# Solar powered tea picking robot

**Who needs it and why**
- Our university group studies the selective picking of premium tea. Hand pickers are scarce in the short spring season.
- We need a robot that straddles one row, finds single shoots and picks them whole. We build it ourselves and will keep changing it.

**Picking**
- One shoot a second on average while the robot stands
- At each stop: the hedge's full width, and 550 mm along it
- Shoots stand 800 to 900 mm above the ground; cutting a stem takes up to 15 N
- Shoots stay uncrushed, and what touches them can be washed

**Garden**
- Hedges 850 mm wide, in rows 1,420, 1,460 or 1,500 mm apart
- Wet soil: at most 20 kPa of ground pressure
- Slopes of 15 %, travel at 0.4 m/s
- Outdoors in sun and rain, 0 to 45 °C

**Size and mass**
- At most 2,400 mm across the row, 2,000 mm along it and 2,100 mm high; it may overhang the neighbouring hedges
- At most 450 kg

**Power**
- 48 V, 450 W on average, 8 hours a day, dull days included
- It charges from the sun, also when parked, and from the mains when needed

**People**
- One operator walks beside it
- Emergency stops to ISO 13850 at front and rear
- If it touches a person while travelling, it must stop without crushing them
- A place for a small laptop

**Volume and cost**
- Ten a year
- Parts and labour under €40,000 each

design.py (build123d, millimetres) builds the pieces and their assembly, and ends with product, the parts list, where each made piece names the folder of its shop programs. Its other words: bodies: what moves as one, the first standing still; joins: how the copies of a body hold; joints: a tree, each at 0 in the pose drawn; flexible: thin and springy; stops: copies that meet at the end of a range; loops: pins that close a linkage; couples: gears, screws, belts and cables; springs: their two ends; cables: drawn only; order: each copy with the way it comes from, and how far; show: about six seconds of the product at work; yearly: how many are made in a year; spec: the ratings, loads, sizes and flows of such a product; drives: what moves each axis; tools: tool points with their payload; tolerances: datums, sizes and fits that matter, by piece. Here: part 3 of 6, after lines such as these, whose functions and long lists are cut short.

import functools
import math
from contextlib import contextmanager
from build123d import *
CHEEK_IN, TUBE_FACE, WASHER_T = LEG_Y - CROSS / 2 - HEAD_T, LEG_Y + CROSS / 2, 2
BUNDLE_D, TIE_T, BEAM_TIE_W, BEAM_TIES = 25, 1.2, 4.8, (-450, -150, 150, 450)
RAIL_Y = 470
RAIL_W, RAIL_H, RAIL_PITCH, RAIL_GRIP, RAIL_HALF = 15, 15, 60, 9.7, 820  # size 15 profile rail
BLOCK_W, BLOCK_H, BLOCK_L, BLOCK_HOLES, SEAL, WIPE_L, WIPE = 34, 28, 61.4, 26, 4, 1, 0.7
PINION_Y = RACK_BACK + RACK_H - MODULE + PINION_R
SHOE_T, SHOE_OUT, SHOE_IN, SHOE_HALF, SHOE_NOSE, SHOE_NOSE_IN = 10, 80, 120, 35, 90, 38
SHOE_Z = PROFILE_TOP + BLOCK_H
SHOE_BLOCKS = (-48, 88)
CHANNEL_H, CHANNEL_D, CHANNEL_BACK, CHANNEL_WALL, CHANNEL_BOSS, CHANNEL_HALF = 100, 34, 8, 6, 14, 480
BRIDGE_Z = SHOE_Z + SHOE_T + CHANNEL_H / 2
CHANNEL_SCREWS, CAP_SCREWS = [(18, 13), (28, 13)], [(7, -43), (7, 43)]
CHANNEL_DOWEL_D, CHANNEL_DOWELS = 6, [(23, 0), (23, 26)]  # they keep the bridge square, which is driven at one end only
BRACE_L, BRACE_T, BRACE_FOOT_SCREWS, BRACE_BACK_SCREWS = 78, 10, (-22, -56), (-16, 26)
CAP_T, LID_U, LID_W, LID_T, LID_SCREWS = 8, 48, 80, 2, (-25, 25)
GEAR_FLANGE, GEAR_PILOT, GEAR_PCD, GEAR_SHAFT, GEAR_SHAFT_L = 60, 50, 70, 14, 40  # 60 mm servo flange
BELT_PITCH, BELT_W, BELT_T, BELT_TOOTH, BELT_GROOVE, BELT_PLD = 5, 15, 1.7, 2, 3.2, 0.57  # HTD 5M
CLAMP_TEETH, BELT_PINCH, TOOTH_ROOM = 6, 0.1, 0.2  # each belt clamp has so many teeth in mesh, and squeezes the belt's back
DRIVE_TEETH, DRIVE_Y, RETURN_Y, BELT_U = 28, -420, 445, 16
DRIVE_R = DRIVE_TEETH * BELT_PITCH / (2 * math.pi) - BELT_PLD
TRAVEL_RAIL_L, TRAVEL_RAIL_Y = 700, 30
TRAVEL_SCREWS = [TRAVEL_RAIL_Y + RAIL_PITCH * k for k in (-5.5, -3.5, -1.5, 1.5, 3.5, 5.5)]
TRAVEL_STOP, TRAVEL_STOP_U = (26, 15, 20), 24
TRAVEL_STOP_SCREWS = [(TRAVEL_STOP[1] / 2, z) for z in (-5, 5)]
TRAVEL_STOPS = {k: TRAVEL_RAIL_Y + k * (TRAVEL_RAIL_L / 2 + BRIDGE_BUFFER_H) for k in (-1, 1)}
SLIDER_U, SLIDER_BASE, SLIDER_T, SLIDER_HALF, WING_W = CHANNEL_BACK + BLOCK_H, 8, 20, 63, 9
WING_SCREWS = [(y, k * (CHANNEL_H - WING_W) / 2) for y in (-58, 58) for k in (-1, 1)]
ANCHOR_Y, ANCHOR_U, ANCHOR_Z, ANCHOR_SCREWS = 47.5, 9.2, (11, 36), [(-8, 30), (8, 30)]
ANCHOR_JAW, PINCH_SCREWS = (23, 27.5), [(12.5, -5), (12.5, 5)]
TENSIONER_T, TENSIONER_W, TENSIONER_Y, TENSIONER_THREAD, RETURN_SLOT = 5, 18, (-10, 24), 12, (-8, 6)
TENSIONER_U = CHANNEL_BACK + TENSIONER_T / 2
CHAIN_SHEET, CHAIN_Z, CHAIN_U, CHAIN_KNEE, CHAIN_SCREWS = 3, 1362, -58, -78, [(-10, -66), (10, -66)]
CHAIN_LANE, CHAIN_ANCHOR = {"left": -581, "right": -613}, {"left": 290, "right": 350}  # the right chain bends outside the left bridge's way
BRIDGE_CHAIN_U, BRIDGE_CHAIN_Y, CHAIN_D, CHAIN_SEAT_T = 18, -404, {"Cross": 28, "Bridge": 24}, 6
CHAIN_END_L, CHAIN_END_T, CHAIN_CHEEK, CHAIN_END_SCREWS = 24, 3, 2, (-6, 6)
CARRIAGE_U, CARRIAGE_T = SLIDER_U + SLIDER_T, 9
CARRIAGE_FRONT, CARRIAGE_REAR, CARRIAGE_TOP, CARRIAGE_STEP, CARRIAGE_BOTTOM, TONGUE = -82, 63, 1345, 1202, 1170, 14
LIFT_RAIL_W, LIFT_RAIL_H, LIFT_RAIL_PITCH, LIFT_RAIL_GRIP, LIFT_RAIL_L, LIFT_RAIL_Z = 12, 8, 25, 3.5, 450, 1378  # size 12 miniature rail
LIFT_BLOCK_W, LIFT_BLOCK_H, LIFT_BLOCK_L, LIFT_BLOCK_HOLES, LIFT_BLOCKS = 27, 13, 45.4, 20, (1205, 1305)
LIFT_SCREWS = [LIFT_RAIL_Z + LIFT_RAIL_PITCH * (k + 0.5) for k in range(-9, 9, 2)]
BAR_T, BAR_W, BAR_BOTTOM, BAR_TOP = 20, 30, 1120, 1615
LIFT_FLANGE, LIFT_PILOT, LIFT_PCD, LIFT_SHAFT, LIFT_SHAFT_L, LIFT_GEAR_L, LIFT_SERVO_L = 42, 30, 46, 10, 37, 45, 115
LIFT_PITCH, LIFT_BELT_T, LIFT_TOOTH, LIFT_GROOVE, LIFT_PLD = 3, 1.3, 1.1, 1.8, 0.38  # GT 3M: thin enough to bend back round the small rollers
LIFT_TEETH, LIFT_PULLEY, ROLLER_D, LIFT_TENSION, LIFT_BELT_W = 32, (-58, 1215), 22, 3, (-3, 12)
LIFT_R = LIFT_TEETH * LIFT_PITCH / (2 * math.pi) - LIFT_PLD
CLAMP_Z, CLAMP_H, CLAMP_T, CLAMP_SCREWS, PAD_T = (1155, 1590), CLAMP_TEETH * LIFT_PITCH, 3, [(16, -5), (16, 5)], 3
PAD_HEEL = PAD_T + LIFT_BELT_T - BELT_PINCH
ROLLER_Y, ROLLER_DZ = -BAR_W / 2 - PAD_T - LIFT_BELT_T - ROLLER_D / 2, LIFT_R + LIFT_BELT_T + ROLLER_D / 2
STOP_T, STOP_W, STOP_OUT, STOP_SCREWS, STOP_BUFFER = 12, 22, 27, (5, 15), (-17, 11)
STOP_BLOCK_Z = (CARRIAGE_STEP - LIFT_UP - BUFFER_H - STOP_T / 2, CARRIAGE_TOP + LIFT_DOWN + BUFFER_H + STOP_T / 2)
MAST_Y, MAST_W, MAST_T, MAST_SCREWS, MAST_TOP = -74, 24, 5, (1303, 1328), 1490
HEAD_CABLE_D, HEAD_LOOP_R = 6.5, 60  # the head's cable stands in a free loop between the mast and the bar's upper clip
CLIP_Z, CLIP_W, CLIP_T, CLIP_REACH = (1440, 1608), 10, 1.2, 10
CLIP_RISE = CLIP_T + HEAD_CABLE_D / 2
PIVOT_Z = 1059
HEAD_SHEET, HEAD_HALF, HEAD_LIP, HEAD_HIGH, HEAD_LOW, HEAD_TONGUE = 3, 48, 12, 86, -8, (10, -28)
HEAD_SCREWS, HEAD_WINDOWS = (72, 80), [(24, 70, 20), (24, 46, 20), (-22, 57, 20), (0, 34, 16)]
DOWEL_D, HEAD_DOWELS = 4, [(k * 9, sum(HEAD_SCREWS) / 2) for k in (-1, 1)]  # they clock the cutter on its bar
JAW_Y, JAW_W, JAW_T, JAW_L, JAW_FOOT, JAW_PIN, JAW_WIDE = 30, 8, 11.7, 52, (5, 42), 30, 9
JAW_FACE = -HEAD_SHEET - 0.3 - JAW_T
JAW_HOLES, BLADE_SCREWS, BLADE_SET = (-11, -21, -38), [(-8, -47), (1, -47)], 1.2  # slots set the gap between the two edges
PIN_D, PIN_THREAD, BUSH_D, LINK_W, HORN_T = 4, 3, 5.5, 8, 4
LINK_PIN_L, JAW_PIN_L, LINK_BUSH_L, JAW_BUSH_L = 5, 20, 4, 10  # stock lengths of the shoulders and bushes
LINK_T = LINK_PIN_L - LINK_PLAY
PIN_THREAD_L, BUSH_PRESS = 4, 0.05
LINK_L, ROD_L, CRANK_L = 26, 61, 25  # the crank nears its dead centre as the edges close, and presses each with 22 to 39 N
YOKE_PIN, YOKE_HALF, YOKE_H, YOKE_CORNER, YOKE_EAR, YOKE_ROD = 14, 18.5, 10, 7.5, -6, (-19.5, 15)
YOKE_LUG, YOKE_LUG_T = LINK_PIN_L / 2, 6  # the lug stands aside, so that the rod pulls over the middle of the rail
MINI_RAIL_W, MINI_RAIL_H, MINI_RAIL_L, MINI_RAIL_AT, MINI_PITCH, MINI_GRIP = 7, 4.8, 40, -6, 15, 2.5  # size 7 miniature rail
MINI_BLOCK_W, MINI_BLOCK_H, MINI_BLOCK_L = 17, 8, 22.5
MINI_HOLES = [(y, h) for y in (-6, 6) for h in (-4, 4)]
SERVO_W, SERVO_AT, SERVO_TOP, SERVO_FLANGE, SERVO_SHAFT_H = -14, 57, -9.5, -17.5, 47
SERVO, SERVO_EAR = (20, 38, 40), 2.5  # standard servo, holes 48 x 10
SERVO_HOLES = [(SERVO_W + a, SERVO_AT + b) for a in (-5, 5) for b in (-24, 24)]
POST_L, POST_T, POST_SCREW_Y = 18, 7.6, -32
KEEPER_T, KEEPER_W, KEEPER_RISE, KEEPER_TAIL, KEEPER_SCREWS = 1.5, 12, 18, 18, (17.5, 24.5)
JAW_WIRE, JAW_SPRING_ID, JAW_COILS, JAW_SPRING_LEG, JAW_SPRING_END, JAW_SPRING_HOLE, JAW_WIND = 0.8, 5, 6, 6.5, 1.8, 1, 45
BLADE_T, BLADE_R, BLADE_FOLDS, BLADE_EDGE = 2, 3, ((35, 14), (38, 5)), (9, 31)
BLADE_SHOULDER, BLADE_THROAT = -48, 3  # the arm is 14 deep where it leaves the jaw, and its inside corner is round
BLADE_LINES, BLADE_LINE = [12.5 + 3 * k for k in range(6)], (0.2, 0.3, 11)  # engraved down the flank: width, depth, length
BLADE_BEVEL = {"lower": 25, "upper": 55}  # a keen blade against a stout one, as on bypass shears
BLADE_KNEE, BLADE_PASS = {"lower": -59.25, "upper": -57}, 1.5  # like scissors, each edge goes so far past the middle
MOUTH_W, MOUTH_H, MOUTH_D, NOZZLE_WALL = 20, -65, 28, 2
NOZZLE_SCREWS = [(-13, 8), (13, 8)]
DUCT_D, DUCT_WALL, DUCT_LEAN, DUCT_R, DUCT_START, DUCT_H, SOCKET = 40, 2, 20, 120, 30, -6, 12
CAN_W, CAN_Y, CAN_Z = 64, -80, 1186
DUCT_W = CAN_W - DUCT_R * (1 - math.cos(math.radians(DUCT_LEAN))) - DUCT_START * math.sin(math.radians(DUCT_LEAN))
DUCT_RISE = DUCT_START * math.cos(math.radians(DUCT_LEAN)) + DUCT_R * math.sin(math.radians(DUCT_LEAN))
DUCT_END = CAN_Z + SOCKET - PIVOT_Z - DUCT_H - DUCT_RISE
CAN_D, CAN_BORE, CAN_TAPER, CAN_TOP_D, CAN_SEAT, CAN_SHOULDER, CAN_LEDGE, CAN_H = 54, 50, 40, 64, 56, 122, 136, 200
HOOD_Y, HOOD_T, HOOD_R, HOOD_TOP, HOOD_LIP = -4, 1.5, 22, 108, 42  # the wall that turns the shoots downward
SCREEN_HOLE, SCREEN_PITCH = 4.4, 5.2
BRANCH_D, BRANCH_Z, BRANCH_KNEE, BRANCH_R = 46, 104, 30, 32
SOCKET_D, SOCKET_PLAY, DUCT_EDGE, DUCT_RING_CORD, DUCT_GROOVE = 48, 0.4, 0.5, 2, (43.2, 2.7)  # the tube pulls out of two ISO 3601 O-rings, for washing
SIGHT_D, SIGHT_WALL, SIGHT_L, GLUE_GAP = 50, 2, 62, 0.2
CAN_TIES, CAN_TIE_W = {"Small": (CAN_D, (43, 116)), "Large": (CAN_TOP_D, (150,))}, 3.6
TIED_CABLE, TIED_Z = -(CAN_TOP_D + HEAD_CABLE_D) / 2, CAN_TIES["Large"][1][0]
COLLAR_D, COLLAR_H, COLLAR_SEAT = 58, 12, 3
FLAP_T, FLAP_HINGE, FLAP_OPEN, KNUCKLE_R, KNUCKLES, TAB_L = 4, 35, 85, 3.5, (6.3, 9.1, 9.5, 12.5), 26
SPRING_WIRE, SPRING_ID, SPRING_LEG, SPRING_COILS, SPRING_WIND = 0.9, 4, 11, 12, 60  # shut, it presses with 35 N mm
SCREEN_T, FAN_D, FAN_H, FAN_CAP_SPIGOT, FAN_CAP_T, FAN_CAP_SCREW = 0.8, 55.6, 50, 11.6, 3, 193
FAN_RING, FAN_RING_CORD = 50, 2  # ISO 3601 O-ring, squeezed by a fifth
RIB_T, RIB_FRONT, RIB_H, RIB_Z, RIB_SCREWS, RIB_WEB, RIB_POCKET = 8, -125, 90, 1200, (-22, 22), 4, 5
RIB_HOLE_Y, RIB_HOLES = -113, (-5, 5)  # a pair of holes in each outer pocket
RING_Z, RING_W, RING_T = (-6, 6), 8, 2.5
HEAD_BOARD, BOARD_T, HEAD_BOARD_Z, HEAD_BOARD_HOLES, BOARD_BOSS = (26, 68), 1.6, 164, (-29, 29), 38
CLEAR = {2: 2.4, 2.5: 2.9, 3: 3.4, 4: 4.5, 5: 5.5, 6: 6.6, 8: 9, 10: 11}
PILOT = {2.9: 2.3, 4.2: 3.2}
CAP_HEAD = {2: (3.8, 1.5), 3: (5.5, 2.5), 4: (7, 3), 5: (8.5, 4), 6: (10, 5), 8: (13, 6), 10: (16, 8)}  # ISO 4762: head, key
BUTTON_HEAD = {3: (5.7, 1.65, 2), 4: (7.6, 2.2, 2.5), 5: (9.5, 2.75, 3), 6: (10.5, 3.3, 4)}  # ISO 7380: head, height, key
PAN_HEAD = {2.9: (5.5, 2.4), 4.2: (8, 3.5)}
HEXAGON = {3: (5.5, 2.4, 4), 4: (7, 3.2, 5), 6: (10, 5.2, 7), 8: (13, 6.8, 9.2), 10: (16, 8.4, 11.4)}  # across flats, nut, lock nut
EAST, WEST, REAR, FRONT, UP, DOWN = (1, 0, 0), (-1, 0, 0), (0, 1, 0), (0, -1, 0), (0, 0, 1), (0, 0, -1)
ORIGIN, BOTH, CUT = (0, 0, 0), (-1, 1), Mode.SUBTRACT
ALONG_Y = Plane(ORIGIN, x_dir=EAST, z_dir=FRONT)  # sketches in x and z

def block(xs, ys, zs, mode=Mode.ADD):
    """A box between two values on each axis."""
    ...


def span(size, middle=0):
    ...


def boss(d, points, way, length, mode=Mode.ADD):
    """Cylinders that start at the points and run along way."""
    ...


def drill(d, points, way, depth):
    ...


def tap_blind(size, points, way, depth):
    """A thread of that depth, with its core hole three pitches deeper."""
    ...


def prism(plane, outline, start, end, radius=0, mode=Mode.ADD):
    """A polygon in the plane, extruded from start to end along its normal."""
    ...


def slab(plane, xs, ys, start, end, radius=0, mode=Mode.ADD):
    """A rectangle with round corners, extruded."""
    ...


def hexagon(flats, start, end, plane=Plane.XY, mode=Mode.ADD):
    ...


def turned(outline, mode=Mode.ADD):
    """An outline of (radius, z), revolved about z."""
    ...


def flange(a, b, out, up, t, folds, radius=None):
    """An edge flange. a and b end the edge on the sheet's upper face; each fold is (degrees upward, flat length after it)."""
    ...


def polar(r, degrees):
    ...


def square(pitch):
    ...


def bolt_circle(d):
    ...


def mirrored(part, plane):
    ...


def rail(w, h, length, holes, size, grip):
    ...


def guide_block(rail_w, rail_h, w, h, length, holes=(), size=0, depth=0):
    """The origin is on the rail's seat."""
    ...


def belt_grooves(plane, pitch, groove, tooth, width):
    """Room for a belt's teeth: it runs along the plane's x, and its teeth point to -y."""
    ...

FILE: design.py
def make_lift_belt():
    """One open length: from the lower clamp over a roller, round the pulley, and under the other roller to the upper clamp."""
    reach, ends = ROLLER_Y - LIFT_PULLEY[0], [z + k * CLAMP_H / 2 - LIFT_PULLEY[1] for k, z in zip(BOTH, CLAMP_Z)]
    with BuildPart() as belt:
        with BuildSketch(Plane.YZ):
            with BuildLine():
                for back in (0, LIFT_BELT_T):
                    wrap, bend = LIFT_R + LIFT_BELT_T - back, ROLLER_D / 2 + back
                    CenterArc(ORIGIN, wrap, 90, 180)
                    for k, end in zip(BOTH, ends):
                        Line((0, k * wrap), (reach, k * wrap))
                        CenterArc((reach, k * ROLLER_DZ), bend, 0, -90 * k)
                        Line((reach + bend, k * ROLLER_DZ), (reach + bend, end))
                for end in ends:
                    Line((reach + ROLLER_D / 2, end), (reach + ROLLER_D / 2 + LIFT_BELT_T, end))
            make_face()
        extrude(amount=BELT_W / 2, both=True)
    return belt.part


# ================================================================ Bridges
SHOE_BLOCK_SCREWS = [(u + a, b) for u in SHOE_BLOCKS for a, b in square(BLOCK_HOLES)]
SHOE_GEAR = RAIL_Y - PINION_Y


def shoe_holes(hands=(1,)):
    drill(CLEAR[4], [(u, v, 0) for u, v in SHOE_BLOCK_SCREWS], UP, SHOE_T)
    drill(CLEAR[5], [(u, k * v, 0) for k in hands for u, v in CHANNEL_SCREWS] + [(u, 0, 0) for u in BRACE_FOOT_SCREWS], UP, SHOE_T)
    drill(CHANNEL_DOWEL_D, sorted({(u, k * v, 0) for k in hands for u, v in CHANNEL_DOWELS}), UP, SHOE_T)
    drill(9, [(u, 0, 0) for u in BRACE_FOOT_SCREWS], UP, 5.5)
    tap_blind(4, [(SHOE_IN, 0, SHOE_T / 2)], WEST, 8)


def make_rear_bridge_plate():
    """It has the channel's holes for either bridge."""
    with BuildPart() as plate:
        slab(Plane.XY, (-SHOE_OUT, SHOE_IN), span(2 * SHOE_HALF), 0, SHOE_T, 4)
        shoe_holes(BOTH)
    return plate.part


@functools.cache
def make_left_motor_plate():
    with BuildPart() as plate:
        prism(Plane.XY, [(-SHOE_OUT, SHOE_HALF), (-SHOE_OUT, -SHOE_NOSE), (SHOE_NOSE_IN, -SHOE_NOSE), (SHOE_NOSE_IN, -SHOE_HALF), (SHOE_IN, -SHOE_HALF), (SHOE_IN, SHOE_HALF)], 0, SHOE_T, 7)
        shoe_holes()
        drill(GEAR_PILOT, [(0, SHOE_GEAR, 0)], UP, SHOE_T)
        drill(CLEAR[5], [(u, SHOE_GEAR + v, 0) for u, v in bolt_circle(GEAR_PCD)], UP, SHOE_T)
        drill(4, [(CHAIN_U + u, v, 0) for u, v in CHAIN_SCREWS], UP, SHOE_T)
    return plate.part


def make_right_motor_plate():
    return mirrored(make_left_motor_plate(), Plane.XZ)


def make_bridge_gusset():
    top = CHANNEL_H - 6
    with BuildPart() as gusset:
        prism(ALONG_Y, [(0, 0), (0, top), (-16, top), (-BRACE_L, 16), (-BRACE_L, 0)], *span(BRACE_T))
        prism(ALONG_Y, [(-16, 17), (-16, 40), (-46, 40), (-64, 17)], *span(BRACE_T), 4, CUT)
        prism(ALONG_Y, [(-16, 46), (-16, 80), (-42, 46)], *span(BRACE_T), 4, CUT)
        tap_blind(5, [(u, 0, 0) for u in BRACE_FOOT_SCREWS], UP, 10)
        tap_blind(5, [(0, 0, CHANNEL_H / 2 + z) for z in BRACE_BACK_SCREWS], WEST, 10)
    return gusset.part


def channel_outline():
    edge, wall, corner = CHANNEL_H / 2, CHANNEL_H / 2 - CHANNEL_WALL, CHANNEL_H / 2 - 12
    half = [(0, edge), (CHANNEL_D, edge), (CHANNEL_D, wall), (CHANNEL_BOSS, wall), (CHANNEL_BOSS, corner), (CHANNEL_BACK, corner)]
    return half + [(u, -z) for u, z in reversed(half)]


@functools.cache
def make_left_bridge_channel():
    with BuildPart() as channel:
        prism(ALONG_Y, channel_outline(), *span(2 * CHANNEL_HALF))
        drill(GEAR_PILOT, [(0, DRIVE_Y, 0)], EAST, CHANNEL_BACK)
        drill(CLEAR[5], [(0, DRIVE_Y + y, z) for y, z in bolt_circle(GEAR_PCD)] + [(0, k * RAIL_Y, z) for k in BOTH for z in BRACE_BACK_SCREWS], EAST, CHANNEL_BACK)
        drill(4, [(0, y, 0) for y in TRAVEL_SCREWS], EAST, CHANNEL_BACK)
        drill(CLEAR[5], [(0, y + k * v, z) for k, y in TRAVEL_STOPS.items() for v, z in TRAVEL_STOP_SCREWS], EAST, CHANNEL_BACK)
        with BuildSketch(Plane.YZ):
            with Locations((RETURN_Y + sum(RETURN_SLOT) / 2, 0)):
                SlotCenterToCenter(RETURN_SLOT[1] - RETURN_SLOT[0], CLEAR[8])
        extrude(amount=CHANNEL_BACK, mode=CUT)
        drill(4, [(BRIDGE_CHAIN_U, BRIDGE_CHAIN_Y + y, CHANNEL_H / 2) for y in CHAIN_END_SCREWS], DOWN, CHANNEL_WALL)
        for k in BOTH:
            for d, holes in ((5, CHANNEL_SCREWS), (CHANNEL_DOWEL_D, CHANNEL_DOWELS)):
                drill(d, [(u, k * (RAIL_Y - v), -CHANNEL_H / 2) for u, v in holes], UP, CHANNEL_WALL)
            tap_blind(4, [(u, k * CHANNEL_HALF, z) for u, z in CAP_SCREWS], (0, -k, 0), 10)
    return channel.part


def make_right_bridge_channel():
    return mirrored(make_left_bridge_channel(), Plane.XY)


def make_bridge_end_cap():
    with BuildPart() as cap:
        slab(ALONG_Y, (0, LID_U), span(CHANNEL_H), *span(CAP_T), 2)
        drill(CLEAR[4], [(u, -CAP_T / 2, z) for u, z in CAP_SCREWS], REAR, CAP_T)
        tap_blind(4, [(LID_U, 0, z) for z in LID_SCREWS], WEST, 8)
    return cap.part


def make_tension_end_cap():
    with BuildPart() as cap:
        add(make_bridge_end_cap())
        drill(CLEAR[3], [(TENSIONER_U, -CAP_T / 2, 0)], REAR, CAP_T)
    return cap.part


def make_bridge_cover():
    with BuildPart() as cover:
        block((0, LID_T), span(2 * (CHANNEL_HALF + CAP_T + 3)), span(LID_W))
        drill(CLEAR[4], [(0, k * (CHANNEL_HALF + CAP_T / 2), z) for k in BOTH for z in LID_SCREWS], EAST, LID_T)
    return cover.part


def make_carriage_stop():
    """The origin is on the channel's floor, under the face that carries the buffer."""
    high, length, wide = TRAVEL_STOP
    with BuildPart() as stop:
        block((0, high), (0, length), span(wide))
        tap_blind(5, [(0, v, z) for v, z in TRAVEL_STOP_SCREWS], EAST, 10)
        tap_blind(4, [(TRAVEL_STOP_U - CHANNEL_BACK, 0, 0)], REAR, 8)
    return stop.part


def make_carriage_rail():
    with BuildPart() as guide:
        rail(RAIL_W, RAIL_H, TRAVEL_RAIL_L, [RAIL_PITCH * (k + 0.5) for k in range(-6, 6)], 4, RAIL_GRIP)
    return guide.part


def make_carriage_block():
    with BuildPart() as guide:
        guide_block(RAIL_W, RAIL_H, BLOCK_W, BLOCK_H, BLOCK_L, square(BLOCK_HOLES), 4, 5)
    return guide.part


def make_slider():
    """Its wings pass round the bridge's cover."""
    with BuildPart() as slider:
        block((0, SLIDER_T), span(2 * SLIDER_HALF), span(CHANNEL_H))
        block((SLIDER_BASE, SLIDER_T), span(2 * SLIDER_HALF), span(CHANNEL_H - 2 * WING_W), CUT)
        drill(CLEAR[4], [(0, y, z) for y, z in square(BLOCK_HOLES)], EAST, SLIDER_BASE)
        drill(CLEAR[3], [(0, k * ANCHOR_Y + y, z) for k in BOTH for y, z in ANCHOR_SCREWS], EAST, SLIDER_BASE)
        tap_blind(4, [(SLIDER_T, y, z) for y, z in WING_SCREWS], WEST, 10)
    return slider.part

def make_belt_anchor():
    """Its lower jaw is toothed like the belt, and two screws beside the belt draw the upper jaw down on it."""
    ys, (root, top), reach = span(CLAMP_TEETH * BELT_PITCH), ANCHOR_JAW, BELT_U + BELT_W + 0.5
    with BuildPart() as anchor:
        block((ANCHOR_U, SLIDER_U), ys, ANCHOR_Z)
        block((ANCHOR_U, root), ys, (top, ANCHOR_Z[1]), CUT)
        block((ANCHOR_U, reach), ys, (DRIVE_R, DRIVE_R + BELT_T - BELT_PINCH), CUT)
        belt_grooves(Plane.YZ.offset(ANCHOR_U).shift_origin((ANCHOR_U, 0, DRIVE_R)), BELT_PITCH, BELT_GROOVE, BELT_TOOTH, reach - ANCHOR_U)
        drill(PILOT[2.9], [(u, y, top) for u, y in PINCH_SCREWS], DOWN, top - ANCHOR_Z[0])
        drill(CLEAR[3], [(u, y, top) for u, y in PINCH_SCREWS], DOWN, top - DRIVE_R + BELT_TOOTH + TOOTH_ROOM)
        drill(PILOT[2.9], [(SLIDER_U, y, z) for y, z in ANCHOR_SCREWS], WEST, 11)
    return anchor.part


def chain_end(d):
    """An energy chain's end bracket: a foot with two holes, and two cheeks that take the first link on the side of +x."""
    half, xs = d / 2 + CHAIN_CHEEK, span(CHAIN_END_L)
    with BuildPart() as end:
        prism(ALONG_Y, [(xs[0], 0), (xs[1], 0), (xs[1], CHAIN_END_T + d), (0, CHAIN_END_T + d), (xs[0], d / 2)], -half, half)
        block(xs, span(d + 0.2), (CHAIN_END_T, CHAIN_END_T + d), CUT)
        drill(6, [(xs[1] / 2, -half, CHAIN_END_T + d / 2)], REAR, 2 * half)
        drill(CLEAR[4], [(x, 0, 0) for x in CHAIN_END_SCREWS], UP, CHAIN_END_T)
    return end.part


def make_cross_chain_end():
    return chain_end(CHAIN_D["Cross"])


def make_bridge_chain_end():
    return chain_end(CHAIN_D["Bridge"])


def chain_bracket(side):
    """Carries the moving end of a cross chain, and ends with its lane; the origin is on the motor plate."""
    lane, top = RAIL_Y + CHAIN_LANE[side], CHAIN_Z - SHOE_Z - SHOE_T
    xs, shelf = span(36), CHAIN_KNEE - 3 * CHAIN_SHEET - lane + CHAIN_D["Cross"] / 2 + CHAIN_CHEEK
    with BuildPart() as bracket:
        block(xs, (CHAIN_KNEE, -58), (0, CHAIN_SHEET))
        flange((xs[0], CHAIN_KNEE, CHAIN_SHEET), (xs[1], CHAIN_KNEE, CHAIN_SHEET), FRONT, UP, CHAIN_SHEET, [(90, top - 4 * CHAIN_SHEET), (-90, shelf)])
        drill(CLEAR[4], [(u, lane, top) for u in CHAIN_END_SCREWS], DOWN, CHAIN_SHEET)
        drill(CLEAR[4], [(u, v, 0) for u, v in CHAIN_SCREWS], UP, CHAIN_SHEET)
    return bracket.part


def make_left_chain_bracket():
    return chain_bracket("left")


def make_right_chain_bracket():
    return chain_bracket("right")


# ================================================================ Carriages and lifts
LIFT_BLOCK_SCREWS = [(y, z + dz) for z in LIFT_BLOCKS for y, dz in square(LIFT_BLOCK_HOLES)]
LIFT_GEAR_SCREWS = [(LIFT_PULLEY[0] + y, LIFT_PULLEY[1] + z) for y, z in bolt_circle(LIFT_PCD)]
ROLLERS = [(ROLLER_Y, LIFT_PULLEY[1] + k * ROLLER_DZ) for k in BOTH]


def make_carriage_plate():
    face = -CARRIAGE_T / 2
    with BuildPart() as plate:
        prism(Plane.YZ, [(CARRIAGE_FRONT, CARRIAGE_TOP), (CARRIAGE_FRONT, CARRIAGE_BOTTOM), (TONGUE, CARRIAGE_BOTTOM), (TONGUE, CARRIAGE_STEP),
                         (CARRIAGE_REAR, CARRIAGE_STEP), (CARRIAGE_REAR, CARRIAGE_TOP)], *span(CARRIAGE_T), 4)
        slab(Plane.YZ, (24, 48), (1256, 1322), *span(CARRIAGE_T), 8, CUT)
        slab(Plane.YZ, (-56, -24), (1264, 1322), *span(CARRIAGE_T), 8, CUT)
        with BuildSketch(Plane.YZ):  # the gearhead slides to tension the belt
            with Locations(LIFT_PULLEY):
                SlotCenterToCenter(LIFT_TENSION, LIFT_PILOT + 0.1)
            with Locations(*LIFT_GEAR_SCREWS):
                SlotCenterToCenter(LIFT_TENSION, CLEAR[3])
        extrude(amount=CARRIAGE_T / 2, both=True, mode=CUT)
        for d, holes in ((CLEAR[3], LIFT_BLOCK_SCREWS), (6, ROLLERS),
                         (CLEAR[4], [(y, BRIDGE_Z + z) for y, z in WING_SCREWS]), (5, [(MAST_Y, z) for z in MAST_SCREWS])):
            drill(d, [(face, y, z) for y, z in holes], EAST, CARRIAGE_T)
    return plate.part


def make_chain_mast():
    """Carries the moving end of the bridge's chain."""
    ys, knee = span(MAST_W), MAST_TOP - 2.5 * MAST_T
    with BuildPart() as mast:
        block((0, MAST_T), ys, (MAST_SCREWS[0] - 10, knee))
        flange((0, ys[0], knee), (0, ys[1], knee), UP, WEST, MAST_T, [(90, 54)], 1.5 * MAST_T)
        drill(CLEAR[5], [(0, 0, z) for z in MAST_SCREWS], EAST, MAST_T)
        drill(4, [(BRIDGE_CHAIN_U - CARRIAGE_U - CARRIAGE_T, y, MAST_TOP) for y in CHAIN_END_SCREWS], DOWN, MAST_T)
    return mast.part


def make_lift_rail():
    with BuildPart() as guide:
        rail(LIFT_RAIL_W, LIFT_RAIL_H, LIFT_RAIL_L, [LIFT_RAIL_PITCH * (k + 0.5) for k in range(-9, 9)], 3, LIFT_RAIL_GRIP)
    return guide.part


def make_lift_block():
    with BuildPart() as guide:
        guide_block(LIFT_RAIL_W, LIFT_RAIL_H, LIFT_BLOCK_W, LIFT_BLOCK_H, LIFT_BLOCK_L, square(LIFT_BLOCK_HOLES), 3, 3.5)
    return guide.part


@functools.cache
def make_left_lift_bar():
    with BuildPart() as bar:
        block((0, BAR_T), span(BAR_W), (BAR_BOTTOM, BAR_TOP))
        tap_blind(3, [(0, 0, z) for z in LIFT_SCREWS], EAST, 8)
        tap_blind(4, [(0, 0, PIVOT_Z + h) for h in HEAD_SCREWS], EAST, 10)
        tap_blind(4, [(BAR_T, 0, RIB_Z + z) for z in RIB_SCREWS] + [(BAR_T, 0, z) for z in CLIP_Z], WEST, 10)
        tap_blind(5, [(w, BAR_W / 2, z) for w in STOP_SCREWS for z in STOP_BLOCK_Z], FRONT, 9)
        tap_blind(3, [(w, -BAR_W / 2, z + dz) for z in CLAMP_Z for w, dz in CLAMP_SCREWS], REAR, 10)
        drill(DOWEL_D, [(0, y, PIVOT_Z + h) for y, h in HEAD_DOWELS], EAST, BAR_T)
    return bar.part


def make_right_lift_bar():
    return mirrored(make_left_lift_bar(), Plane.XZ)


def make_belt_pad():
    """Toothed like the belt; the clamp is screwed down on its heel, beside the belt. z points away from the bar."""
    edge, heel = LIFT_BELT_W[0], LIFT_BELT_W[1] + 0.5
    with BuildPart() as pad:
        block((edge, BAR_T), span(CLAMP_H), (0, PAD_T))
        belt_grooves(Plane((edge, 0, PAD_T), x_dir=REAR, z_dir=EAST), LIFT_PITCH, LIFT_GROOVE, LIFT_TOOTH, heel - edge)
        block((heel, BAR_T), span(CLAMP_H), (0, PAD_HEEL))
        drill(CLEAR[3], [(w, y, 0) for w, y in CLAMP_SCREWS], UP, PAD_HEEL)
    return pad.part


def make_strip_clamp():
    with BuildPart() as clamp:
        slab(Plane.XY, (LIFT_BELT_W[0], BAR_T), span(CLAMP_H), 0, CLAMP_T, 2)
        drill(CLEAR[3], [(w, y, 0) for w, y in CLAMP_SCREWS], UP, CLAMP_T)
    return clamp.part


def make_stop_block():
    with BuildPart() as stop:
        block((-STOP_OUT, BAR_T), (0, STOP_W), span(STOP_T))
        drill(CLEAR[5], [(w, 0, 0) for w in STOP_SCREWS], REAR, STOP_W)
        drill(4, [(*STOP_BUFFER, -STOP_T / 2)], UP, STOP_T)
    return stop.part


def make_cable_clip():
    """A P-clip; the origin is on the bar, under its screw."""
    eye = [(-CLIP_REACH, -CLIP_W / 2, CLIP_RISE)]
    with BuildPart() as clip:
        block((-CLIP_REACH, CLIP_W / 2), span(CLIP_W), (0, 2 * CLIP_T))
        boss(2 * CLIP_RISE, eye, REAR, CLIP_W)
        drill(HEAD_CABLE_D, eye, REAR, CLIP_W)
        drill(CLEAR[4], [ORIGIN], UP, 2 * CLIP_T)
    return clip.part


# ================================================================ Cutters
def yoke_height(jaw):
    """Where the yoke stands when the jaws are turned outward by that angle."""
    down, out = polar(JAW_PIN, jaw)
    return -down + math.sqrt(LINK_L**2 - (JAW_Y + out - YOKE_PIN) ** 2)


def crank_droop(jaw):
    """The crank's angle below the horizontal for the same."""
    out, down = SERVO_W - YOKE_ROD[0], SERVO_SHAFT_H - yoke_height(jaw) - YOKE_ROD[1]
    reach = math.hypot(out, down)
    return math.degrees(math.atan2(down, out) - math.acos((CRANK_L**2 + reach**2 - ROD_L**2) / (2 * CRANK_L * reach)))


def blade_edge(level):
    """The cutting edge, as (outward, up) from the jaw's pivot: on the lower blade's inner face, and on the upper blade's outer face."""
    outer = BLADE_T * (level == "upper")
    at, heading = Vector(JAW_W / 2 + outer, BLADE_KNEE[level]), -90
    for angle, length in BLADE_FOLDS:
        at += Vector(polar(BLADE_R + outer, heading - 90)) - Vector(polar(BLADE_R + outer, heading - angle - 90))
        heading -= angle
        at += Vector(polar(length, heading))
    return at


EDGE, BLADE_SLOPE = blade_edge("lower"), 90 - sum(angle for angle, _ in BLADE_FOLDS)
JAW_SHUT = math.degrees(math.atan2(-EDGE.X, -EDGE.Y) - math.asin((JAW_Y + BLADE_PASS) / EDGE.length))
YOKE_AT = yoke_height(0)
MINI_SCREWS = [MINI_RAIL_AT + MINI_PITCH * k for k in (-1, 0, 1)]
POST_H = sorted({h for _, h in SERVO_HOLES})


def make_cutter_plate():
    flat, (tongue, tip) = HEAD_HALF - 2 * HEAD_SHEET, HEAD_TONGUE
    half = [(flat, HEAD_HIGH), (flat, HEAD_LOW), (tongue + 6, HEAD_LOW), (tongue, tip)]
    with BuildPart() as plate:
        prism(Plane.YZ, half + [(-y, h) for y, h in reversed(half)], -HEAD_SHEET, 0)
        for k in BOTH:
            flange((0, k * flat, HEAD_LOW), (0, k * flat, HEAD_HIGH), (0, k, 0), EAST, HEAD_SHEET, [(90, HEAD_LIP - HEAD_SHEET)])
        for y, h, d in HEAD_WINDOWS:
            drill(d, [(0, y, h)], WEST, HEAD_SHEET)
        for d, holes in ((CLEAR[4], [(0, h) for h in HEAD_SCREWS]), (CLEAR[3], NOZZLE_SCREWS + [(POST_SCREW_Y, h) for h in POST_H]),
                         (2, [(0, h) for h in MINI_SCREWS]), (PIN_THREAD, [(k * JAW_Y, 0) for k in BOTH]),
                         (3, [(k * JAW_Y, h) for k in BOTH for h in KEEPER_SCREWS]), (DOWEL_D, HEAD_DOWELS)):
            drill(d, [(0, y, h) for y, h in holes], WEST, HEAD_SHEET)
    return plate.part


def make_pivot_keeper():
    """Holds the outer end of a jaw's pivot; the origin is on the plate's outer face."""
    ys, knee = span(KEEPER_W), 13
    with BuildPart() as keeper:
        block((-KEEPER_T, 0), ys, (knee, KEEPER_SCREWS[1] + 4))
        flange((-KEEPER_T, ys[0], knee), (-KEEPER_T, ys[1], knee), DOWN, WEST, KEEPER_T, [(90, KEEPER_RISE - 3 * KEEPER_T), (-90, KEEPER_TAIL)])
        drill(CLEAR[3], [(0, 0, h) for h in KEEPER_SCREWS], WEST, KEEPER_T)
        drill(JAW_SPRING_HOLE, [(-KEEPER_RISE, 0, -JAW_SPRING_LEG)], WEST, KEEPER_T)
        drill(PIN_D + 0.2, [(-KEEPER_RISE, 0, 0)], WEST, KEEPER_T)
    return keeper.part


def make_jaw():
    back, (toe, instep) = JAW_FACE + JAW_T, JAW_FOOT
    with BuildPart() as jaw:
        prism(ALONG_Y, [(JAW_FACE, 5), (JAW_FACE, -JAW_L), (toe, -JAW_L), (toe, -instep), (back, -instep), (back, 5)], *span(JAW_W), 2.2)
        drill(5.2, [(JAW_FACE + JAW_T / 2, -JAW_W / 2, h) for h in JAW_HOLES], REAR, JAW_W)
        drill(3, [(w, -JAW_W / 2, h) for w, h in BLADE_SCREWS], REAR, JAW_W)
        drill(BUSH_D, [(JAW_FACE, 0, 0)], EAST, JAW_T)
        drill(PIN_THREAD, [(JAW_FACE, 0, -JAW_PIN)], EAST, JAW_T)
        drill(JAW_SPRING_HOLE, [(JAW_FACE, 0, -JAW_SPRING_LEG)], EAST, JAW_SPRING_END + 1)
    return jaw.part


JAW_SPRING_L, JAW_SPRING_AT = (JAW_COILS + 1) * JAW_WIRE, (JAW_FACE - HEAD_SHEET - KEEPER_RISE) / 2


def make_jaw_spring():
    """Torsion spring round a jaw's pivot; its ends are hooked into jaw and keeper."""
    half, hook = JAW_SPRING_L / 2, -JAW_SPRING_LEG
    with BuildPart() as spring:
        boss(JAW_SPRING_ID + 2 * JAW_WIRE, [(-half, 0, 0)], EAST, JAW_SPRING_L)
        for k in BOTH:
            block((k * half, k * (half - JAW_WIRE)), span(JAW_WIRE), (hook - JAW_WIRE / 2, 0))
            boss(JAW_WIRE - 0.02, [(k * half, 0, hook)], (k, 0, 0), JAW_SPRING_END)
        drill(JAW_SPRING_ID, [(-half, 0, 0)], EAST, JAW_SPRING_L)
    return spring.part


def blade_blank(level):
    """Drawn from the jaw's pivot. With the servo stalled on a twig, at 120 N, it bears 780 MPa and gives 0.55."""
    face, (heel, toe), top, knee = JAW_W / 2, BLADE_EDGE, -JAW_FOOT[1], BLADE_KNEE[level]
    (angle, length), (width, depth, run) = BLADE_FOLDS[0], BLADE_LINE
    flank = Vector(face - BLADE_R, knee) + Vector(polar(BLADE_R + BLADE_T, -angle)) + Vector(polar(length / 2, -90 - angle))
    with BuildPart() as knife:
        with BuildSketch(ALONG_Y.offset(-face)) as arm:
            with BuildLine():
                Polyline((JAW_FACE + 1, top), (JAW_FACE + 1, -JAW_L), (heel, knee + BLADE_THROAT), (heel, knee), (toe, knee), (toe, BLADE_SHOULDER), (heel + 2, top), close=True)
            make_face()
            fillet(arm.vertices().sort_by_distance((heel, knee + BLADE_THROAT, 0))[0], BLADE_THROAT)
            with Locations(*BLADE_SCREWS):
                SlotCenterToCenter(BLADE_SET, CLEAR[3], rotation=90, mode=CUT)
        extrude(amount=BLADE_T, dir=REAR)
        flange((heel, face, knee), (toe, face, knee), DOWN, FRONT, BLADE_T, BLADE_FOLDS, BLADE_R)
        with Locations(*[Plane((w, flank.X, flank.Y), x_dir=EAST, z_dir=(0, *polar(1, -angle))).location for w in BLADE_LINES]):
            Box(width, run, 2 * depth, mode=CUT)
    return knife.part


def blade(level):
    """The bevels look away from each other, so that the flat faces pass."""
    edge, sense = blade_edge(level), 1 if level == "upper" else -1
    with BuildPart() as knife:
        add(blade_blank(level))
        wedge = [edge + Vector(polar(2.5 * BLADE_T, BLADE_SLOPE + sense * angle)) * k for angle, k in ((BLADE_BEVEL[level], -0.1), (BLADE_BEVEL[level], 1), (110, 1))]
        prism(Plane.YZ, [tuple(p)[:2] for p in wedge], BLADE_EDGE[0] - 1, BLADE_EDGE[1] + 1, mode=CUT)
    return knife.part


def make_right_hand_blade():
    return blade("lower")


def make_left_hand_blade():
    return mirrored(blade("upper"), Plane.XZ)


def link(length, holes):
    with BuildPart() as bar:
        with BuildSketch():
            with Locations((length / 2, 0)):
                SlotCenterToCenter(length, LINK_W)
        extrude(amount=LINK_T / 2, both=True)
        drill(BUSH_D, [(x, 0, LINK_T / 2) for x in (0, length)], DOWN, LINK_T)
        drill(4.2, [(length * (k + 1) / (holes + 1), 0, LINK_T / 2) for k in range(holes)], DOWN, LINK_T)
    return bar.part


def make_jaw_link():
    return link(LINK_L, 2)


def make_cutter_rod():
    return link(ROD_L, 5)


def bush(length):
    with BuildPart() as sleeve:
        Cylinder((BUSH_D + BUSH_PRESS) / 2, length)
        Cylinder(PIN_D / 2 + 0.025, length, mode=CUT)
    return sleeve.part


def make_link_bush():
    return bush(LINK_BUSH_L)


def make_jaw_bush():
    return bush(JAW_BUSH_L)


def shoulder_screw(length):
    """The origin is on the face that the shoulder seats on."""
    with BuildPart() as screw:
        turned([(0, -PIN_THREAD_L), (PIN_THREAD / 2, -PIN_THREAD_L), (PIN_THREAD / 2, 0), (PIN_D / 2, 0), (PIN_D / 2, length), (3, length), (3, length + 3), (0, length + 3)])
        hexagon(2, length + 1.2, length + 3, mode=CUT)
    return screw.part


def make_link_pin():
    return shoulder_screw(LINK_PIN_L)


def make_jaw_pin():
    return shoulder_screw(JAW_PIN_L)


def make_yoke_rail():
    with BuildPart() as guide:
        rail(MINI_RAIL_W, MINI_RAIL_H, MINI_RAIL_L, [h - MINI_RAIL_AT for h in MINI_SCREWS], 2, MINI_GRIP)
    return guide.part


def make_yoke_block():
    with BuildPart() as guide:
        guide_block(MINI_RAIL_W, MINI_RAIL_H, MINI_BLOCK_W, MINI_BLOCK_H, MINI_BLOCK_L, [(h, y) for y, h in MINI_HOLES], 2, 2.5)
    return guide.part


def make_yoke():
    seat, (rod_w, rod_h) = -HEAD_SHEET - MINI_BLOCK_H, YOKE_ROD
    flat, tip, back = YOKE_HALF - YOKE_CORNER, YOKE_H - YOKE_CORNER, YOKE_LUG + YOKE_LUG_T
    lug = [(-flat, YOKE_H), (YOKE_LUG, YOKE_H), (YOKE_LUG, rod_h + 4), (back, rod_h + 4), (back, YOKE_H + flat - back)]
    half = [(YOKE_HALF, tip), (YOKE_HALF, -tip), (flat, -YOKE_H)]
    with BuildPart() as yoke:
        prism(Plane.YZ, lug + half + [(-y, h) for y, h in reversed(half)], JAW_FACE, YOKE_EAR, 2.2)
        slab(Plane.YZ, (YOKE_LUG, back), (YOKE_H, rod_h + 4), rod_w - 4, JAW_FACE, 2.2)
        block((seat, 0), span(MINI_BLOCK_W + 0.6), span(50), CUT)
        drill(CLEAR[2], [(seat, y, h) for y, h in MINI_HOLES], WEST, seat - JAW_FACE)
        drill(PIN_THREAD, [(JAW_FACE, k * YOKE_PIN, 0) for k in BOTH], EAST, YOKE_EAR - JAW_FACE)
        drill(PIN_THREAD, [(rod_w, YOKE_LUG, rod_h)], REAR, YOKE_LUG_T)
    return yoke.part


CRANK_Y = YOKE_LUG - LINK_PIN_L
HORN_SEAT, SPLINE_Y = CRANK_Y - 2, CRANK_Y - 3


def make_cutter_servo():
    w, depth, h = SERVO
    with BuildPart() as servo:
        slab(ALONG_Y, span(w, SERVO_W), span(h, SERVO_AT), -SERVO_TOP, depth - SERVO_TOP, 1.5)
        slab(ALONG_Y, span(w - 1, SERVO_W), span(h + 14, SERVO_AT), -SERVO_FLANGE, SERVO_EAR - SERVO_FLANGE, 1.5)
        drill(CLEAR[3], [(a, SERVO_FLANGE, b) for a, b in SERVO_HOLES], FRONT, SERVO_EAR)
        drill(6.06, [(SERVO_W, SERVO_TOP, SERVO_SHAFT_H)], FRONT, 8.1)
    return servo.part


def make_servo_spline():
    with BuildPart() as spline:
        boss(6, [(0, SPLINE_Y, 0)], FRONT, SPLINE_Y - SERVO_TOP + 8)
        drill(3, [(0, SPLINE_Y, 0)], FRONT, 6)
    return spline.part


def make_servo_horn():
    """Its screw is sunk, so that the rod passes over it."""
    with BuildPart() as horn:
        with BuildSketch(ALONG_Y.offset(-CRANK_Y)):
            Circle(6)
            with Locations((CRANK_L / 2, 0)):
                SlotCenterToCenter(CRANK_L, 7)
        extrude(amount=HORN_T)
        boss(12, [(0, CRANK_Y, 0)], FRONT, CRANK_Y - SERVO_TOP - 0.5)
        drill(6, [(0, SPLINE_Y, 0)], FRONT, HORN_T)
        drill(CLEAR[3], [(0, CRANK_Y, 0)], FRONT, HORN_T)
        drill(6.4, [(0, CRANK_Y, 0)], FRONT, CRANK_Y - HORN_SEAT)
        drill(PIN_THREAD, [(CRANK_L, CRANK_Y, 0)], FRONT, HORN_T)
    return horn.part


def make_servo_post():
    face = SERVO_FLANGE - SERVO_EAR
    with BuildPart() as post:
        block((SERVO_W - SERVO[0] / 2, -HEAD_SHEET), (face - POST_L, face), span(POST_T))
        tap_blind(3, [(w, face, 0) for w in {w for w, _ in SERVO_HOLES}], FRONT, 6.5)
        tap_blind(3, [(-HEAD_SHEET, POST_SCREW_Y, 0)], WEST, 7)
    return post.part


# ================================================================ Suction
DUCT_WAY = (math.sin(math.radians(DUCT_LEAN)), 0, math.cos(math.radians(DUCT_LEAN)))


def funnel(wall, mode):
    """From the mouth up to the transfer tube's seat."""
    stations = [(MOUTH_W, MOUTH_H, 0, MOUTH_D), (MOUTH_W + 1.5, -50, 4, MOUTH_D + 1), (MOUTH_W + 12, -28, 14, 37), (DUCT_W, DUCT_H, DUCT_LEAN, SOCKET_D)]
    sections = []
    for w, h, lean, d in stations:
        with BuildSketch(Plane((w, 0, h), x_dir=REAR, z_dir=(polar(1, lean)[1], 0, polar(1, lean)[0])), mode=Mode.PRIVATE) as ring:
            Circle(min(d / 2 - wall, DUCT_D / 2 - DUCT_WALL) if wall else d / 2)
        sections.append(ring.sketch.face())
    loft(sections, mode=mode)


def duct_socket(seat, way, depth):
    """The transfer tube's bore, with the groove for its O-ring."""
    d, width = DUCT_GROOVE
    drill(DUCT_D + SOCKET_PLAY, [seat], way, depth)
    drill(d, [Vector(seat) + Vector(way) * (SOCKET - width) / 2], way, width)


def make_nozzle():
    seat = (DUCT_W, 0, DUCT_H)
    with BuildPart() as nozzle:
        funnel(0, Mode.ADD)
        boss(SOCKET_D, [seat], DUCT_WAY, SOCKET)
        prism(ALONG_Y, [(0, 14), (12, 14), (36, 2), (36, -20), (16, -20), (0, -6)], *span(33))
        funnel(NOZZLE_WALL, CUT)
        duct_socket(seat, DUCT_WAY, 40)
        for k in BOTH:  # the mouth is cut back where the blades close
            prism(Plane.YZ, [(k * 3, MOUTH_H - 1), (k * 18, MOUTH_H + 15), (k * 18, MOUTH_H - 1)], 0, 50, mode=CUT)
        drill(PILOT[2.9], [(0, y, h) for y, h in NOZZLE_SCREWS], EAST, 11)
    return nozzle.part


def make_transfer_tube():
    """The origin is its seat in the nozzle."""
    with BuildPart() as tube:
        with BuildLine(Plane.XZ) as path:
            start, end = polar(DUCT_START, 90 - DUCT_LEAN), (CAN_W - DUCT_W, DUCT_RISE)
            Line((0, 0), start)
            RadiusArc(start, end, -DUCT_R)
            Line(end, (end[0], DUCT_RISE + DUCT_END))
        with BuildSketch(Plane(ORIGIN, z_dir=DUCT_WAY)):
            Circle(DUCT_D / 2)
            Circle(DUCT_D / 2 - DUCT_WALL, mode=CUT)
        sweep(path=path.line)
        ends = tube.faces().filter_by(GeomType.PLANE)
        chamfer([edge for face in ends for edge in face.outer_wire().edges()], DUCT_EDGE)
    return tube.part


def make_duct_ring():
    with BuildPart() as ring:
        Torus((DUCT_D + DUCT_RING_CORD) / 2, DUCT_RING_CORD / 2)
    return ring.part


def branch(d, mode):
    with BuildLine(Plane.YZ, mode=Mode.PRIVATE) as path:
        FilletPolyline((-CAN_Y, 0), (-CAN_Y, BRANCH_KNEE), (0, BRANCH_Z), radius=BRANCH_R)
    with BuildSketch(Plane((0, -CAN_Y, 0)), mode=Mode.PRIVATE) as ring:
        Circle(d / 2)
    sweep(ring.sketch, path=path.line, mode=mode)


def make_canister():
    """Separator with its side branch; screen and fan stand in the wider top. A hood over the branch's mouth throws the shoots down into the
    still air of the sight tube. Only the air turns back up round its lip. With cap and flap open, both sides of the hood can be brushed."""
    bosses, sight = [(0, -BOARD_BOSS, HEAD_BOARD_Z + z) for z in HEAD_BOARD_HOLES], SIGHT_D / 2 - SIGHT_WALL
    with BuildPart() as hood:
        for grow, mode in ((HOOD_T, Mode.ADD), (0, CUT)):
            slab(Plane.YZ, (HOOD_Y - grow, CAN_D), (0, HOOD_TOP + grow), *span(CAN_D), HOOD_R + grow, mode)
        boss(CAN_BORE + 2, [(0, 0, HOOD_LIP)], UP, CAN_H, Mode.INTERSECT)
    with BuildPart() as can:
        turned([(0, 0), (CAN_D / 2, 0), (CAN_D / 2, CAN_SHOULDER), (CAN_TOP_D / 2, CAN_SHOULDER + 8), (CAN_TOP_D / 2, CAN_H), (0, CAN_H)])
        branch(BRANCH_D, Mode.ADD)
        boss(SOCKET_D, [(0, -CAN_Y, 0)], UP, SOCKET)
        boss(7, bosses, REAR, 12)
        boss(9, [(-CAN_TOP_D / 2 - 1, 0, FAN_CAP_SCREW)], EAST, CAN_TOP_D + 2)
        turned([(0, 0), (SIGHT_D / 2 + GLUE_GAP / 2, 0), (SIGHT_D / 2 + GLUE_GAP / 2, SOCKET), (sight, SOCKET), (CAN_BORE / 2, CAN_TAPER), (CAN_BORE / 2, CAN_LEDGE),
                (CAN_SEAT / 2, CAN_LEDGE), (CAN_SEAT / 2, CAN_H), (0, CAN_H)], CUT)
        branch(DUCT_D - 2 * DUCT_WALL, CUT)
        add(hood.part)
        duct_socket((0, -CAN_Y, 0), UP, SOCKET)
        drill(PILOT[2.9], bosses, REAR, 9)
        drill(CLEAR[3], [(-CAN_TOP_D / 2 - 1, 0, FAN_CAP_SCREW)], EAST, CAN_TOP_D + 2)
    return can.part


def make_screen():
    grid = [Vector(SCREEN_PITCH * i, 0) + Vector(polar(SCREEN_PITCH * k, 60)) for i in range(-6, 7) for k in range(-6, 7)]
    with BuildPart() as screen:
        with BuildSketch():
            Circle(FAN_D / 2)
            with Locations(*[p for p in grid if 2 * p.length + SCREEN_HOLE < CAN_BORE]):
                Circle(SCREEN_HOLE / 2, mode=CUT)
        extrude(amount=SCREEN_T)
    return screen.part


def make_fan_duct():
    with BuildPart() as duct:
        boss(FAN_D, [ORIGIN], UP, FAN_H)
        drill(50, [ORIGIN], UP, FAN_H)
        with Locations((0, 0, FAN_H - 10)):
            with PolarLocations(18, 3):
                Box(16, 2, 20)
        boss(24, [(0, 0, FAN_H)], DOWN, 28)
        drill(4.06, [(0, 0, FAN_H - 28)], UP, 12)
    return duct.part


def make_fan_impeller():
    with BuildPart() as impeller:
        turned([(0, 3), (7, 5), (11, 10), (11, FAN_H - 28.2), (2, FAN_H - 28.2), (2, FAN_H - 16.2), (0, FAN_H - 16.2)])
        with Locations(*[Rot(0, 0, 72 * k) * Pos(16.5, 0, 15) * Rot(40, 0, 0) for k in range(5)]):
            Box(14, 14, 1)
    return impeller.part


def make_fan_ring():
    with BuildPart() as ring:
        Torus((FAN_RING + FAN_RING_CORD) / 2, FAN_RING_CORD / 2)
    return ring.part


def make_fan_cap():
    with BuildPart() as cap:
        boss(CAN_TOP_D, [ORIGIN], UP, FAN_CAP_T)
        boss(CAN_SEAT - 0.6, [ORIGIN], DOWN, FAN_CAP_SPIGOT)
        boss(FAN_RING, [ORIGIN], DOWN, FAN_CAP_SPIGOT + FAN_RING_CORD / 2)
        drill(44, [ORIGIN], DOWN, FAN_CAP_SPIGOT + FAN_RING_CORD)
        with BuildSketch():
            with GridLocations(0, 7, 1, 6):
                Rectangle(50, 5)
            Circle(21, mode=Mode.INTERSECT)
        extrude(amount=FAN_CAP_T, mode=CUT)
        drill(PILOT[2.9], [(-CAN_SEAT / 2, 0, FAN_CAP_SCREW - CAN_H)], EAST, CAN_SEAT)
    return cap.part


def make_sight_tube():
    with BuildPart() as tube:
        boss(SIGHT_D, [ORIGIN], UP, SIGHT_L)
        drill(SIGHT_D - 2 * SIGHT_WALL, [ORIGIN], UP, SIGHT_L)
    return tube.part


HINGE = Vector(FLAP_HINGE, -FLAP_T / 2)  # from the middle of the collar's underside


def make_flap_collar():
    along, across = Vector(polar(1, FLAP_OPEN - 90)), Vector(polar(1, FLAP_OPEN))
    ledge = [tuple(HINGE + along * a + across * b)[:2] for a, b in ((5, KNUCKLE_R), (10, KNUCKLE_R), (10, KNUCKLE_R + 3), (5, KNUCKLE_R + 3))]
    inner, outer = KNUCKLES[2:]
    with BuildPart() as collar:
        boss(COLLAR_D, [ORIGIN], UP, COLLAR_H)
        block((0, FLAP_HINGE - SPRING_ID / 2 - SPRING_WIRE), span(2 * outer), (2, COLLAR_H))
        for k in BOTH:
            prism(ALONG_Y, [(FLAP_HINGE - 4, COLLAR_H), (FLAP_HINGE - 4, -6), (FLAP_HINGE + 4, -6), ledge[1], ledge[2], (FLAP_HINGE, COLLAR_H)], k * inner, k * outer)
        prism(ALONG_Y, ledge, *span(2 * inner))  # the tab stops against this ledge
        drill(SIGHT_D + GLUE_GAP, [(0, 0, COLLAR_SEAT)], UP, COLLAR_H)
        drill(SIGHT_D - 2 * SIGHT_WALL, [ORIGIN], UP, COLLAR_H)
        drill(3.2, [(FLAP_HINGE, -outer, HINGE.Y)], REAR, 2 * outer)
    return collar.part


def make_flap():
    inner, outer = KNUCKLES[:2]
    with BuildPart() as flap:
        boss(COLLAR_D, [ORIGIN], DOWN, FLAP_T)
        block((0, FLAP_HINGE), span(2 * outer), (-FLAP_T, 0))
        boss(2 * KNUCKLE_R, [(FLAP_HINGE, -outer, HINGE.Y)], REAR, 2 * outer)
        block((FLAP_HINGE, FLAP_HINGE + KNUCKLE_R), span(2 * outer), (HINGE.Y - TAB_L, HINGE.Y))
        block(span(2 * KNUCKLE_R + 1, FLAP_HINGE), span(2 * inner), span(2 * KNUCKLE_R + 1, HINGE.Y), CUT)
        drill(3.3, [(FLAP_HINGE, -outer, HINGE.Y)], REAR, 2 * outer)
    return flap.part


def make_flap_spring():
    """Torsion spring round the hinge pin."""
    r, half = (SPRING_ID + SPRING_WIRE) / 2, (SPRING_COILS + 1) * SPRING_WIRE / 2
    with BuildPart() as spring:
        boss(SPRING_ID + 2 * SPRING_WIRE, [(0, -half, 0)], REAR, 2 * half)
        drill(SPRING_ID, [(0, -half, 0)], REAR, 2 * half)
        block(span(SPRING_WIRE, -r), span(SPRING_WIRE), (0, SPRING_LEG))
        block((-SPRING_LEG, 0), span(SPRING_WIRE), span(SPRING_WIRE, -r))
    return spring.part


def make_canister_bracket():
    """The origin is on the bar's inner face."""
    pitch = (RIB_H - RIB_WEB) / 3
    with BuildPart() as bracket:
        slab(Plane.YZ, (RIB_FRONT, BAR_W / 2), span(RIB_H), 0, RIB_T, 2)
        for ys in ((RIB_FRONT + RIB_WEB, -68), (-68 + RIB_WEB, -BAR_W / 2 - RIB_WEB)):
            for k in (-1, 0, 1):
                slab(Plane.YZ, ys, span(pitch - RIB_WEB, k * pitch), 0, RIB_POCKET, 4.5, CUT)
        drill(CLEAR[4], [(0, 0, z) for z in RIB_SCREWS] + [(0, CAN_Y, z) for z in RING_Z], EAST, RIB_T)
        drill(CLEAR[3], [(0, RIB_HOLE_Y, k * pitch + z) for k in (-1, 0, 1) for z in RIB_HOLES], EAST, RIB_T)
    return bracket.part


RING_FOOT = BAR_T + RIB_T - CAN_W

def make_ring_clamp():
    with BuildPart() as ring:
        Cylinder(CAN_D / 2 + RING_T, RING_W)
        block((RING_FOOT, 0), span(12), span(RING_W))
        block((0, CAN_D / 2 + 9), span(8), span(RING_W))  # the ears with their clamping screw
        Cylinder(CAN_D / 2, RING_W, mode=CUT)
        drill(4, [(RING_FOOT, 0, 0)], EAST, 8)
    return ring.part


def make_small_canister_tie():
    with BuildPart() as tie:
        Cylinder(CAN_D / 2 + TIE_T, CAN_TIE_W)
        block((0, CAN_D / 2 + 5), span(6), span(CAN_TIE_W + 2))
        Cylinder(CAN_D / 2, CAN_TIE_W + 2, mode=CUT)
    return tie.part


def make_large_canister_tie():
    """It holds the head's cable to the canister's outer flank."""
    wrap = 180 - math.degrees(math.acos((CAN_TOP_D - HEAD_CABLE_D) / (CAN_TOP_D + HEAD_CABLE_D)))
    with BuildPart() as tie:
        block((0, CAN_TOP_D / 2 + 5), span(6), span(CAN_TIE_W + 2))
        for grow, width, mode in ((TIE_T, CAN_TIE_W, Mode.ADD), (0, CAN_TIE_W + 2, CUT)):
            with BuildSketch():
                with BuildLine():
                    can = CenterArc((0, 0), CAN_TOP_D / 2 + grow, -wrap, 2 * wrap)
                    lead = CenterArc((TIED_CABLE, 0), HEAD_CABLE_D / 2 + grow, wrap, 360 - 2 * wrap)
                    Line(can @ 1, lead @ 0)
                    Line(lead @ 1, can @ 0)
                make_face()
            extrude(amount=width / 2, both=True, mode=mode)
    return tie.part


def make_head_board():
    with BuildPart() as board:
        block(span(HEAD_BOARD[0]), span(HEAD_BOARD[1]), (0, BOARD_T))
        drill(3.2, [(0, y, 0) for y in HEAD_BOARD_HOLES], UP, BOARD_T)
    return board.part


# ================================================================ Fasteners
def shank(d, length):
    return [(0, -length), (d * 0.4, -length), (d / 2, d / 10 - length), (d / 2, 0)]


def make_screw(d, length):
    head, key = CAP_HEAD[d]
    with BuildPart() as screw:
        turned([*shank(d, length), (head / 2, 0), (head / 2, d), (0, d)])
        hexagon(key, d * 0.45, d, mode=CUT)
    return screw.part


def make_button_screw(d, length):
    head, high, key = BUTTON_HEAD[d]
    with BuildPart() as screw:
        turned([*shank(d, length), (head / 2, 0), (head / 2, high * 0.3), (key * 0.7, high), (0, high)])
        hexagon(key, high * 0.3, high, mode=CUT)
    return screw.part


def make_tapping_screw(d, length):
    head, high = PAN_HEAD[d]
    with BuildPart() as screw:
        turned([(0, -length), (d * 0.1, -length), (d / 2, d * 0.8 - length), (d / 2, 0), (head / 2, 0), (head / 2, high * 0.6), (head / 3, high), (0, high)])
        for size in ((d * 0.8, d / 5), (d / 5, d * 0.8)):
            block(span(size[0]), span(size[1]), (high / 2, high), CUT)
    return screw.part


def make_set_screw(d, length):
    with BuildPart() as screw:
        turned([*shank(d, length), (0, 0)])
        hexagon(d / 2, -length * 0.4, 0, mode=CUT)
    return screw.part


def make_bolt(d, length):
    with BuildPart() as bolt:
        turned([*shank(d, length), (0, 0)])
        hexagon(HEXAGON[d][0], 0, d * 0.65)
    return bolt.part


def make_nut(d):
    flats, high, _ = HEXAGON[d]
    with BuildPart() as nut:
        hexagon(flats, 0, high)
        drill(d, [ORIGIN], UP, high)
    return nut.part


def make_lock_nut(d):
    flats, _, high = HEXAGON[d]
    with BuildPart() as nut:
        add(make_nut(d))
        boss(flats - 1, [ORIGIN], UP, high)
        drill(d, [ORIGIN], UP, high)
    return nut.part


def make_washer(d):
    with BuildPart() as washer:
        boss(2 * d, [ORIGIN], UP, WASHER_T)
        drill(d + 0.5, [ORIGIN], UP, WASHER_T)
    return washer.part


def make_dowel(d, length):
    with BuildPart() as dowel:
        boss(d, [ORIGIN], UP, length)
        chamfer(dowel.edges().filter_by(GeomType.CIRCLE), d / 10)
    return dowel.part


# ================================================================ Where each copy stands, in the order of assembly
PLACES, BODIES = {}, {"frame": []}
JOINS, JOINTS, COUPLES, LOOPS, STOPS, DRIVES, SPRINGS, TOOLS, ORDER = ([] for _ in range(9))
BENCHES = [ORDER]


def step(copies, way, travel, then=None):
    """then is a second straight move, where the first doesn't lead into the open."""
    moves = {"path": [[travel * a for a in way], then]} if then else {"from": list(way), "travel": travel}
    BENCHES[-1].append({"put": copies, **moves})


@contextmanager
def aside(name, way, travel, then=None):
    """What is fitted inside is built on a bench, and then goes in as one."""
    BENCHES.append([])
    yield
    ORDER.append({"group": name, "steps": BENCHES.pop()})
    step(["@" + name], way, travel, then)


def join(kind, one, *others):
    JOINS.extend([one, other, kind] for other in others)


def wind(copy, how="wound"):
    BENCHES[-1].append({"put": [copy], "in_place": how})
    return copy
